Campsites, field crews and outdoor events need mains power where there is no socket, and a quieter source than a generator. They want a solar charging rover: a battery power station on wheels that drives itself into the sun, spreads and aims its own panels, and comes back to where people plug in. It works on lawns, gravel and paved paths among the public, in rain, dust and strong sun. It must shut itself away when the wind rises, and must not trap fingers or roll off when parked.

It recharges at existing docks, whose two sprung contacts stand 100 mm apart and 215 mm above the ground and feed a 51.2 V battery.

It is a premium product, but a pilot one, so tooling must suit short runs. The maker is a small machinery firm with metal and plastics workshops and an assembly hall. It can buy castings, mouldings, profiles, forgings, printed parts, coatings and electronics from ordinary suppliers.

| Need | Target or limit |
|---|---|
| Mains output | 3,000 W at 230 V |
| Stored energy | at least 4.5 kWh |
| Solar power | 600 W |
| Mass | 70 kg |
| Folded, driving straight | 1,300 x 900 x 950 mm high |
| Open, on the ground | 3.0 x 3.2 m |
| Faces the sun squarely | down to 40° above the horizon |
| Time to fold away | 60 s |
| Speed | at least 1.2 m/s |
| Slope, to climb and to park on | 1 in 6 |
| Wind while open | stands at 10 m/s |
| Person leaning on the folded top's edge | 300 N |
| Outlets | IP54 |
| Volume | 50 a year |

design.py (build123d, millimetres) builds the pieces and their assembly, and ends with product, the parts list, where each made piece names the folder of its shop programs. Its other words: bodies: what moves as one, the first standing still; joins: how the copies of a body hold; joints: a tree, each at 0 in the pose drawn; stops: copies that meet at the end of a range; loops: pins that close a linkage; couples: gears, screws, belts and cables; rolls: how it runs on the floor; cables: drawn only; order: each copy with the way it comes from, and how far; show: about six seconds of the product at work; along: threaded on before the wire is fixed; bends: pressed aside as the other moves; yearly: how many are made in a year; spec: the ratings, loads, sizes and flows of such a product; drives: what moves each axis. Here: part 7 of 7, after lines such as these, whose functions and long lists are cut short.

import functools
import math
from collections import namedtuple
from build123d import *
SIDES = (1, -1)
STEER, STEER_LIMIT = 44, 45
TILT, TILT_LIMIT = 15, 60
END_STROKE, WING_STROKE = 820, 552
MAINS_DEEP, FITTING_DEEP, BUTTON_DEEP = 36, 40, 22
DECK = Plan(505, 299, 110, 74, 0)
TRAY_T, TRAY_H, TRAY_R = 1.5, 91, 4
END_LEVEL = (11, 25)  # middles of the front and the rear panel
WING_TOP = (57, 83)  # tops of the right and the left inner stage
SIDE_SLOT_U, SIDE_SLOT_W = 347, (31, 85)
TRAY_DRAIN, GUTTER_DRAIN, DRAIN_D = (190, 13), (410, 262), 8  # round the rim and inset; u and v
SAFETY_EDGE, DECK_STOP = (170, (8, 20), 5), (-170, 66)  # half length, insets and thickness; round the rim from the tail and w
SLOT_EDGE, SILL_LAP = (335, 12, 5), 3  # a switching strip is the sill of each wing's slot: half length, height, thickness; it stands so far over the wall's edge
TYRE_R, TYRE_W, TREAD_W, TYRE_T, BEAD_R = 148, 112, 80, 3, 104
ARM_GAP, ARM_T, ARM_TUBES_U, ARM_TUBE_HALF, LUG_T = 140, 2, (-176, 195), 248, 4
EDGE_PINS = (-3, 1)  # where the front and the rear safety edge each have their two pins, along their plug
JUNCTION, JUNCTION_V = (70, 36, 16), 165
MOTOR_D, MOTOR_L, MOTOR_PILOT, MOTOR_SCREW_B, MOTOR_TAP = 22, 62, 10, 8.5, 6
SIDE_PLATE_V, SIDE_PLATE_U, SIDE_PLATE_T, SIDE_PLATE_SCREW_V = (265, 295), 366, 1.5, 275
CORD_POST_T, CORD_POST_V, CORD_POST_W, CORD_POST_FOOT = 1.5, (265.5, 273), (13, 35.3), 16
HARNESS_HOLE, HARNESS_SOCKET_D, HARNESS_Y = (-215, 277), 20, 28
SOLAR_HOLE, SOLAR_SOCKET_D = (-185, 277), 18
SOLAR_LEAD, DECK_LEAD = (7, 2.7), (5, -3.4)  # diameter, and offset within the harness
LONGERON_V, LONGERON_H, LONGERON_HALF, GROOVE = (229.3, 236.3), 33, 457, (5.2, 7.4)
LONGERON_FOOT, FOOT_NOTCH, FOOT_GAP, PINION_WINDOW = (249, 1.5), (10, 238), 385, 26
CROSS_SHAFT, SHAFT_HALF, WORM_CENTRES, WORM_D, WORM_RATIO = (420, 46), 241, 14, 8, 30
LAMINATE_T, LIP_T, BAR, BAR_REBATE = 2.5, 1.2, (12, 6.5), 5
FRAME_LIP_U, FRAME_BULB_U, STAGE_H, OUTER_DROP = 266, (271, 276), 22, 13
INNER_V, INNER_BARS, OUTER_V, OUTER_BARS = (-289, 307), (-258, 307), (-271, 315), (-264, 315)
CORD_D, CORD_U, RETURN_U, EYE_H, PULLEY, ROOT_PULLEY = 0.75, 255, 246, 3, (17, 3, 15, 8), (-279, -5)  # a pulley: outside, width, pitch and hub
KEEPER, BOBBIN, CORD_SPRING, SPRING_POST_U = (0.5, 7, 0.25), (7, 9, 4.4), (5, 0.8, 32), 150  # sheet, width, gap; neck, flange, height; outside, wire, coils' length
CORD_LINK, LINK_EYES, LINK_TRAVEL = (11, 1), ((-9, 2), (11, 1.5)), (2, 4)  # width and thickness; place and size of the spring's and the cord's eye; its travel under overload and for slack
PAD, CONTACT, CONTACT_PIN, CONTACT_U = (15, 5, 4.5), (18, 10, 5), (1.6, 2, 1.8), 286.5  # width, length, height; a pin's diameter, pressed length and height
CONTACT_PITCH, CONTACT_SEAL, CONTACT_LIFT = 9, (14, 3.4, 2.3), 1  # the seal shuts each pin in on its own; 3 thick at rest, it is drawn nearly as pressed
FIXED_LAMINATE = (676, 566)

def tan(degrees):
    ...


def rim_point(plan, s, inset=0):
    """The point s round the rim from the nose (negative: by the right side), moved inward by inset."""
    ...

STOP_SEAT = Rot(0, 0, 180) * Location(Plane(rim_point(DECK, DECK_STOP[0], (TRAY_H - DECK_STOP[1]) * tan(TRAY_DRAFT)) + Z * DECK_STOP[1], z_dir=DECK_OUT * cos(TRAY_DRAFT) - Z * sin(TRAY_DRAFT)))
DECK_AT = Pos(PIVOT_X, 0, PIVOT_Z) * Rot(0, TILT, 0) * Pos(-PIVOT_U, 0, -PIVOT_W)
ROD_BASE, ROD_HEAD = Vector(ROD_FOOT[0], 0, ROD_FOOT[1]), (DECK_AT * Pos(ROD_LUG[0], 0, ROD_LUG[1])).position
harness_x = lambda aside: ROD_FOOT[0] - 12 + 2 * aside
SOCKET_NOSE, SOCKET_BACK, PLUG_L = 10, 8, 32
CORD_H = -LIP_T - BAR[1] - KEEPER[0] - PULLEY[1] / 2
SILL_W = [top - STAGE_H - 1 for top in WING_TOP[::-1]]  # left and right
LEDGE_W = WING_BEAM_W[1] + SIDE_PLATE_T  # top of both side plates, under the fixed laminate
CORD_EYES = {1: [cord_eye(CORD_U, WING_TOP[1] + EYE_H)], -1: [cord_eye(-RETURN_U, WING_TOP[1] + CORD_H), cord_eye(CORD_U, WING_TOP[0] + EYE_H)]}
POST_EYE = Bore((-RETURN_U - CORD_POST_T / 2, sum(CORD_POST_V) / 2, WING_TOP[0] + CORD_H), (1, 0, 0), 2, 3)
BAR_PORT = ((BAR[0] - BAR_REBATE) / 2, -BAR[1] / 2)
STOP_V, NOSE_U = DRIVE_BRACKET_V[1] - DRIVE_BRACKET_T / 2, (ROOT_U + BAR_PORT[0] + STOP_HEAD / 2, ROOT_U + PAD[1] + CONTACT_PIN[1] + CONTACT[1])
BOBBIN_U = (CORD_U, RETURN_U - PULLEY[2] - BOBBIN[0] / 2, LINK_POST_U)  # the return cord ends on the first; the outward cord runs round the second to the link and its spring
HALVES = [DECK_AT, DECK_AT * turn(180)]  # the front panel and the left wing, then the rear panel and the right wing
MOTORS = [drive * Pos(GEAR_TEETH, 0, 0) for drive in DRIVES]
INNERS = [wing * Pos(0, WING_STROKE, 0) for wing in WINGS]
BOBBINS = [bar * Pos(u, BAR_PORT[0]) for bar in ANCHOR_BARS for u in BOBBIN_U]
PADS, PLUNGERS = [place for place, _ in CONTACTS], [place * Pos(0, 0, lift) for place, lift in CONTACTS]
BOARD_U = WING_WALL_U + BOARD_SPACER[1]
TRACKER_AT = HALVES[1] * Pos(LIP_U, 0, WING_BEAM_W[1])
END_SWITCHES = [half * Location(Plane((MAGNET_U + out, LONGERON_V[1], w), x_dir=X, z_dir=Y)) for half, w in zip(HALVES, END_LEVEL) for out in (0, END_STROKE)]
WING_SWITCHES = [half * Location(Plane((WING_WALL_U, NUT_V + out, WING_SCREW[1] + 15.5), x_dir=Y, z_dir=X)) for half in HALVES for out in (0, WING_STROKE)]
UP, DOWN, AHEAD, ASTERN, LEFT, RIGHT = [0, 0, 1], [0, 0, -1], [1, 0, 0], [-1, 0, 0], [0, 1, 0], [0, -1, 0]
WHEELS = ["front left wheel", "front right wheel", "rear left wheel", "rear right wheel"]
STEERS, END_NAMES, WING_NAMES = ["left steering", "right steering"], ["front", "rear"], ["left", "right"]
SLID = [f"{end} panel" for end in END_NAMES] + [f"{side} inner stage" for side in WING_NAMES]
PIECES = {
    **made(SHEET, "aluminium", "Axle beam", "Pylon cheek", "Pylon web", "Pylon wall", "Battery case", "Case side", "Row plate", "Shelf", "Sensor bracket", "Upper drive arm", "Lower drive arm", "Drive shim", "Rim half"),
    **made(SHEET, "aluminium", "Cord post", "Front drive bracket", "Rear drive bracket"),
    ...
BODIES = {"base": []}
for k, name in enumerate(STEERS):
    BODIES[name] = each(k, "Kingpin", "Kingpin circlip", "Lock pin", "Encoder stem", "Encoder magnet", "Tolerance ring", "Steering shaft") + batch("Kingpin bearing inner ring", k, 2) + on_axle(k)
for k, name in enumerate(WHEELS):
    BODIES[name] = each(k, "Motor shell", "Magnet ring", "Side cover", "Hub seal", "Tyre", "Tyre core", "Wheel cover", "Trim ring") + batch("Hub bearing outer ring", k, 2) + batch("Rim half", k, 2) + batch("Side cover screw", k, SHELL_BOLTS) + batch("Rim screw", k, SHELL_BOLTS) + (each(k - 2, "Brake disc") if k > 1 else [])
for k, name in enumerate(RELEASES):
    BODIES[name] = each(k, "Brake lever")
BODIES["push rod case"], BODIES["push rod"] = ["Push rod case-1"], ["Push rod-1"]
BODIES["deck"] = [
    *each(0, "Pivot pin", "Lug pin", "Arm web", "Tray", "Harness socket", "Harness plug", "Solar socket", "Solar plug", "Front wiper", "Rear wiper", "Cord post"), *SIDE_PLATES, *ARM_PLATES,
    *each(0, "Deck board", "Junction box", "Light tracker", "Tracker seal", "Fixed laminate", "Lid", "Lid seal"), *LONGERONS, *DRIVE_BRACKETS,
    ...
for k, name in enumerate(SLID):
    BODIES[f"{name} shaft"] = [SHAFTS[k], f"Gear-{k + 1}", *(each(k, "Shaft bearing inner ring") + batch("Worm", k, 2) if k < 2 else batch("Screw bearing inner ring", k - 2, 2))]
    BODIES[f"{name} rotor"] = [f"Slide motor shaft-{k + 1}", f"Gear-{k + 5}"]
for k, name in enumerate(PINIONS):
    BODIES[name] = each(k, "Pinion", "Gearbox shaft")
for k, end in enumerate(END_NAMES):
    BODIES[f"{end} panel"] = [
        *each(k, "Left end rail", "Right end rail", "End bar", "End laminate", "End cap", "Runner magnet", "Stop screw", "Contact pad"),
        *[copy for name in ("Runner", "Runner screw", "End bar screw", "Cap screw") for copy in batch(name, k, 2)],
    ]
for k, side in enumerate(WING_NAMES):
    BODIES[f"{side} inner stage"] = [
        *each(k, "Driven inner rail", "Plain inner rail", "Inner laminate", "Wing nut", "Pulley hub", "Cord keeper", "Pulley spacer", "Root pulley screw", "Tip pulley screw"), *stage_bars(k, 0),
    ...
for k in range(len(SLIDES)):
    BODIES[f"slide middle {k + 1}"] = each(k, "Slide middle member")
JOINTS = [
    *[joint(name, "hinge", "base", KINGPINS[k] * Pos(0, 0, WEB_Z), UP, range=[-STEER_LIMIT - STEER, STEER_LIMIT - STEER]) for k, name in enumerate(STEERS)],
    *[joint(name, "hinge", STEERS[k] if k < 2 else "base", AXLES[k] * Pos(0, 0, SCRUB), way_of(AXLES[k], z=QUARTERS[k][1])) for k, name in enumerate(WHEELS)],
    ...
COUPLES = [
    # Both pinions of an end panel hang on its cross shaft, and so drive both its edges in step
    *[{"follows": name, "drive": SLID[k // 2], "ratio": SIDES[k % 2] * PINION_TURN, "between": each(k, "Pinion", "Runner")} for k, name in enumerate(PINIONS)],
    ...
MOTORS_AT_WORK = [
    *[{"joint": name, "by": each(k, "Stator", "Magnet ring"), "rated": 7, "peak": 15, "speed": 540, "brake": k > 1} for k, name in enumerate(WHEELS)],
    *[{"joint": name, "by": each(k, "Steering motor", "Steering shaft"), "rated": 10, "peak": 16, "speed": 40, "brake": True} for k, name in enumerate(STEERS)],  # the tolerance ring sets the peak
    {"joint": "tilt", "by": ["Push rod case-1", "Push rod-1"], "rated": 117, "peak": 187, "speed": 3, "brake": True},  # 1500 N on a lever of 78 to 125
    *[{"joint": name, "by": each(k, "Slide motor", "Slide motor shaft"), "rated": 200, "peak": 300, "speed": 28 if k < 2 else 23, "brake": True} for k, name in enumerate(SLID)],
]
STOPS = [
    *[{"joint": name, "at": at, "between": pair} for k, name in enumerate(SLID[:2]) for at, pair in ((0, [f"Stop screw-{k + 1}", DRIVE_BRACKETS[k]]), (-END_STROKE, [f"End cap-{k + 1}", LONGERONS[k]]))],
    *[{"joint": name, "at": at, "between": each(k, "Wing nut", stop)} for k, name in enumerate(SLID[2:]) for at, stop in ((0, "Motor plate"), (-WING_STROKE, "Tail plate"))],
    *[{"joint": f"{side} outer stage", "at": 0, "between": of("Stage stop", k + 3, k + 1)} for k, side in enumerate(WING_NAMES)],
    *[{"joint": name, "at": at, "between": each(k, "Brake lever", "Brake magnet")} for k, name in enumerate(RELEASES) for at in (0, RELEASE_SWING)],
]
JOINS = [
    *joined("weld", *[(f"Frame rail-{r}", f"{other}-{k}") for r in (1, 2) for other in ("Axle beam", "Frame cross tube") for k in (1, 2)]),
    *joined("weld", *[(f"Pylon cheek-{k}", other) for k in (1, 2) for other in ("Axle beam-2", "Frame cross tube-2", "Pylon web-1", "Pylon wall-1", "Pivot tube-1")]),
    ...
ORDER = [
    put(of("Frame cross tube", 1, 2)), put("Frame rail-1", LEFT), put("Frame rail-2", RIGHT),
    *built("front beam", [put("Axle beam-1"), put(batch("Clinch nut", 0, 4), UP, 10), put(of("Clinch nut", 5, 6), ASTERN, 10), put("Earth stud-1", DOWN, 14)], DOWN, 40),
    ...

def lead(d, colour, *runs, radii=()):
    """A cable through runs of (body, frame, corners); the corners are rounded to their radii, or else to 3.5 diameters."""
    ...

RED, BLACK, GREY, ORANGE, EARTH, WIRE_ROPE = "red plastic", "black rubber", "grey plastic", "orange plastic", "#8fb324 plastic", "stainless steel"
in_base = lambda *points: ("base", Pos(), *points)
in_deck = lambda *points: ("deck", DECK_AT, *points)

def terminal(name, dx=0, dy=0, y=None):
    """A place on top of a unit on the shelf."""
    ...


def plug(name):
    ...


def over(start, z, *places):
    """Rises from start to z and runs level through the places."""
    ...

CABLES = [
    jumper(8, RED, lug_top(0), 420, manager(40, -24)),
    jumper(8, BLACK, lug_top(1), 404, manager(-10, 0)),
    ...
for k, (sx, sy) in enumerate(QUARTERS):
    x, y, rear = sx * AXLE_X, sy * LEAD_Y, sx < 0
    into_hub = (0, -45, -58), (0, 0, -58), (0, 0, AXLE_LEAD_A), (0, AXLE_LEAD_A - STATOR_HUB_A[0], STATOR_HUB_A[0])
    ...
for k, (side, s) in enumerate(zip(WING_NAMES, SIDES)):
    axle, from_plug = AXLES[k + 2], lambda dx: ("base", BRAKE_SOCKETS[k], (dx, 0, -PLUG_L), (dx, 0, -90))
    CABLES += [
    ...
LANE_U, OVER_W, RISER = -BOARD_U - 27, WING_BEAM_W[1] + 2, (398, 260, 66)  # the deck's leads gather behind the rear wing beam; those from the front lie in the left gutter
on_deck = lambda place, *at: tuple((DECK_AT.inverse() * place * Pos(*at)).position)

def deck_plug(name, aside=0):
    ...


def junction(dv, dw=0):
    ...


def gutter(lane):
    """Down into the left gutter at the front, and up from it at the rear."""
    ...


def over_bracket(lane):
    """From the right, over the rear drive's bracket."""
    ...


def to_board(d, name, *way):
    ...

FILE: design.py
def harness(d, aside, hole, colour, start, z, *end):
    """Up through the boot, round a service loop between the arm's plates and out through its window to the plug; then on from the socket."""
    (u, v), x, y, w = hole, harness_x(aside), HARNESS_Y + 12 + 2 * aside, 28 + aside
    loop = (-135, y, -55), *[(ARM_TUBES_U[0] - 14 + 2 * aside, side, -70) for side in (y, 120)], (u, v, -70), (u, v, -PLUG_L)
    return [
        lead(d, colour, in_base(*over(start, z, (x, HARNESS_Y)), (x, HARNESS_Y, 542), (-140, y, 542)), in_deck(*loop)),
        lead(d, colour, in_deck((u, v, TRAY_T + SOCKET_BACK), (u, v, w), (-406 + aside, v + 2, w), (-406 + aside, v - 4, w + 44), *end)),
    ]


def pair(*runs):
    """The two leads of a laminate or a safety edge, side by side."""
    return [lead(1.2, colour, *[(body, frame * Pos(0.6 * s, 0.6 * s), *corners) for body, frame, *corners in runs]) for s, colour in zip(SIDES, (RED, BLACK))]


def from_edge(way):
    """A safety edge's leads come up through a drain, and lie on the floor round the longeron's end."""
    end, drain, w = rim_point(DECK, SAFETY_EDGE[0], TRAY_DRAIN[1]), rim_point(DECK, *TRAY_DRAIN), TRAY_T + 1.5
    points = (end.X, end.Y, -2.5), (drain.X, drain.Y - 3, -2.5), (drain.X, drain.Y + 3, w), (LONGERON_HALF + 3, LONGERON_V[1], w), (LONGERON_HALF - 6, LONGERON_FOOT[0] + 2, w), (CROSS_SHAFT[0], RISER[1], w)
    return [(way * u, v, w) for u, v, w in points]


motor_end = lambda k, out: (on_deck(MOTORS[k], 0, 0, -MOTOR_L), on_deck(MOTORS[k], 0, 0, -MOTOR_L - out))
switch_end = lambda place, way: (on_deck(place, 7 * way, 0, 2), on_deck(place, 15 * way, 0, 2))
RIGHT_RISER = (-RISER[0] - 2, -RISER[1], END_LEVEL[1]), (-RISER[0] - 2, -RISER[1], OVER_W)
over_sill = lambda s: [(-SLOT_EDGE[0] - du, s * v, SIDE_SLOT_W[0] + 1.6) for du, v in ((0, DECK.half_width), (3, DECK.half_width), (3, 288))] + [(-SLOT_EDGE[0] - 12, s * RISER[1], 16)]
CABLES += [
    *harness(*SOLAR_LEAD, SOLAR_HOLE, RED, terminal("solar charger", -64, 20), 425, *junction(24, 10)),
    *harness(*DECK_LEAD, HARNESS_HOLE, GREY, plug("deck"), 438, (LANE_U, JUNCTION_V, OVER_W - 6), *deck_plug("harness")),
    to_board(3, SLID[0], *motor_end(0, 25), *gutter(3)),
    to_board(3, SLID[1], *motor_end(1, 22), (LANE_U, -210, OVER_W), *over_bracket(0)),
    to_board(3, SLID[2], *motor_end(2, 22), (RISER[0] + 4, 200, RISER[2]), *gutter(1)),
    to_board(3, SLID[3], *motor_end(3, 30), *over_bracket(1)),
    to_board(2, f"{SLID[0]} ends", *switch_end(END_SWITCHES[0], 1), *gutter(7)[2:]),
    to_board(2, f"{SLID[0]} ends", *switch_end(END_SWITCHES[1], -1), (330, *gutter(6)[1][1:]), *gutter(6)[2:]),
    to_board(2, f"{SLID[1]} ends", *switch_end(END_SWITCHES[2], 1), (CROSS_SHAFT[0] - 6, *RIGHT_RISER[0][1:]), *RIGHT_RISER, *over_bracket(2)),
    to_board(2, f"{SLID[1]} ends", *switch_end(END_SWITCHES[3], 1), *RIGHT_RISER, *over_bracket(3)),
    to_board(2, f"{SLID[2]} ends", *switch_end(WING_SWITCHES[0], 1), *[(BOARD_U, v, OVER_W) for v in (-200, 200)], *gutter(0)),
    to_board(2, f"{SLID[2]} ends", *switch_end(WING_SWITCHES[1], -1), (BOARD_U, 245, RISER[2] + 6), *gutter(2)),
    to_board(2, f"{SLID[3]} ends", *switch_end(WING_SWITCHES[2], 1), (LANE_U + 10, JUNCTION_V + 55, OVER_W - 10)),
    to_board(2, f"{SLID[3]} ends", *switch_end(WING_SWITCHES[3], -1), *over_bracket(4)),
    *pair(in_deck(*from_edge(1), *gutter(4)[1:], *deck_plug("edges", EDGE_PINS[0]))),
    *pair(in_deck(*from_edge(-1), *gutter(3)[2:], *deck_plug("edges", EDGE_PINS[1]))),
    to_board(3, "slot edges", *[(-SLOT_EDGE[0] - du, DECK.half_width, SILL_W[0] - SLOT_EDGE[1] / 2) for du in (0, 3)], *over_sill(1)[1:], *gutter(2)[2:]),  # two cores in one sheath, moulded into the strip
    to_board(3, "slot edges", *over_sill(-1), *RIGHT_RISER, *over_bracket(6)),
    to_board(3, "stop", *[on_deck(DECK_AT * STOP_SEAT, 0, 0, z) for z in (12 - FITTING_DEEP, -FITTING_DEEP - 15)]),
    to_board(2, "tracker", on_deck(TRACKER_AT, 16, 17, 2), on_deck(TRACKER_AT, 16, 40, 2), (LANE_U, -70, OVER_W)),
]

plunger_top = lambda k: [on_deck(PLUNGERS[k], 0, 7, CONTACT[2] + z) for z in (0, 5)]
BEHIND_V, BEHIND_W = SIDE_PLATE_V[1] - SIDE_PLATE_T - 2, LEDGE_W - 4  # behind a side plate, past the wing beam's end
behind_plate = lambda s, top: [(s * u, s * BEHIND_V, w) for u, w in ((CONTACT_U + CONTACT[0] / 2, top + 3), (CONTACT_U + 14, top + 3), (CONTACT_U + 30, BEHIND_W), (BOARD_U, BEHIND_W))]
CABLES += [
    *pair(in_deck(*plunger_top(0), (NOSE_U[1] + 5, 145, CROSS_SHAFT[1]), (NOSE_U[1] + 3, 215, RISER[2]), *gutter(5), *junction(12))),
    *pair(in_deck(*plunger_top(1), *[(-NOSE_U[1] - 5, v, CROSS_SHAFT[1] + 8) for v in (-140, 60)], *junction(-24))),
    *pair(in_deck(*behind_plate(1, WING_TOP[1]), (RISER[0] - 6, BEHIND_V, BEHIND_W), *gutter(4), *junction(0, 10))),
    *pair(in_deck(*behind_plate(-1, WING_TOP[0]), (LANE_U + 16, -RISER[1], OVER_W), *over_bracket(5), (LANE_U + 16, 100, OVER_W), *junction(-12))),
    *pair(in_deck((-FIXED_LAMINATE[0] / 2, JUNCTION_V - 12, LEDGE_W + 1.2), (LANE_U - 6, JUNCTION_V - 12, LEDGE_W + 1.2), *junction(-12, 10))),
    *[wire for k, name in enumerate(SLID[:2]) for wire in pair((name, PADS[k], (-PAD[0] / 2, -2.5, 2), (-14, -2.5, 1), (-14, 14, 1), (-14, 20, 0)))],
]
in_eye = lambda side, k: ("deck", HALVES[side < 0], Vector(CORD_EYES[side][k].at) + Vector(CORD_EYES[side][k].along) * SIDE_PLATE_T / 2)
through_post = in_deck(*[(-RETURN_U + u, *POST_EYE.at[1:]) for u in (-CORD_POST_T / 2, CORD_POST_T / 2 + CORD_D)])
CORD_ENDS = [(in_eye(-1, 0), (), in_eye(1, 0)), (through_post, (CORD_D,), in_eye(-1, 1))]  # far eye, the bend out of it, near eye
off_flange = lambda far: [(-PAD[0] / 2, -2.5, 1), *[(FRAME_LIP_U - CONTACT_U - 3, y, z) for y, z in ((-2.5, 1), (6, -0.55), (far - 4, -0.55), (far, -LIP_T))]]  # from a pad to its laminate
for k, side in enumerate(WING_NAMES):
    inner, outer, r, neck = f"{side} inner stage", f"{side} outer stage", PULLEY[2] / 2, (BOBBIN[0] + CORD_D) / 2
    tip, (root, h), (far_eye, bend, near_eye) = INNER_BARS[1] - BAR_PORT[0] + r, ROOT_PULLEY, CORD_ENDS[k]
    to_link = BOBBIN_U[2] + LINK_EYES[1][0] - BOBBIN_U[1]
    wrap = math.degrees(math.asin(-neck / to_link))  # how far past a right angle the cord lies round its bobbin
    CABLES += [
        *pair((inner, PADS[k + 2], *off_flange(32))),
        *pair((outer, PADS[k + 4], *off_flange(18))),
        *pair((inner, PLUNGERS[k + 4], (-CONTACT[0] / 2, 4, 2.5), (-23, 4, 2.5), (-23, -10, 7.5), (-23, -16, OUTER_DROP - CONTACT_LIFT - LIP_T - LAMINATE_T))),
        # One cord draws the outer stage out over the tip pulley, and ends on the sprung link; the other draws it back over the root pulley. Their ends are swaged
        lead(CORD_D, WIRE_ROPE, far_eye, (inner, INNERS[k], (RETURN_U, tip, CORD_H), (RETURN_U - 2 * r, tip, CORD_H)), (outer, BOBBINS[3 * k + 1], (neck, -neck * tan(45 + wrap / 2), 3.2), (to_link, 0, CORD_SPRING[0] / 2)), radii=(*bend, r, r, neck)),
        lead(CORD_D, WIRE_ROPE, near_eye, (inner, INNERS[k], (CORD_U, root - r, h + r), (CORD_U, root - r, h - r)), (outer, BOBBINS[3 * k], (0, -BOBBIN[0] / 2, 1.7)), radii=(r, r)),
    ]

TOE_IN = {name: -STEER - s * STEER_LIMIT for name, s in zip(STEERS, SIDES)}  # parked so, the front wheels cannot roll
panels = lambda share: {name: -share * stroke for name, stroke in zip(SLID, (END_STROKE, END_STROKE, WING_STROKE, WING_STROKE))}
product = {
    "name": "Solar charging rover",
    "yearly": 50,
    "pieces": PIECES,
    "bodies": BODIES,
    "joins": JOINS,
    "joints": JOINTS,
    "loops": [{"between": ["push rod", "deck"], "at": list(ROD_HEAD), "axis": LEFT}],
    "couples": COUPLES,
    "stops": STOPS,
    "bends": [["Slot flap-1", "Push rod case-1"]],
    "drives": MOTORS_AT_WORK,
    "rolls": {"along": AHEAD, "wheels": [[WHEELS[k], f"Tyre-{k + 1}"] for k in (2, 3)]},
    "cables": CABLES,
    "order": ORDER,
    "show": [
        {"move": {**panels(1), "tilt": TILT, **dict.fromkeys(STEERS, -STEER)}, "seconds": 1.6},
        {"move": {"roll": 600, **dict.fromkeys(WHEELS[:2], round(math.degrees(600 / TYRE_R)))}, "seconds": 1.2},
        {"move": {**panels(0), "rear panel": -END_STROKE, **TOE_IN}, "seconds": 1.4},
        {"move": {"tilt": TILT + TILT_LIMIT}, "seconds": 1.2},
        {"light": True, "seconds": 0.3},
        {"move": {"tilt": 0, **dict.fromkeys(STEERS, 0)}, "seconds": 1.2},
        {"move": panels(0), "seconds": 0.8},
    ],
    "spec": {"grams": 70000, "size": [2600, 2800, None], "volts": 51.2, "watts": 3000},
}
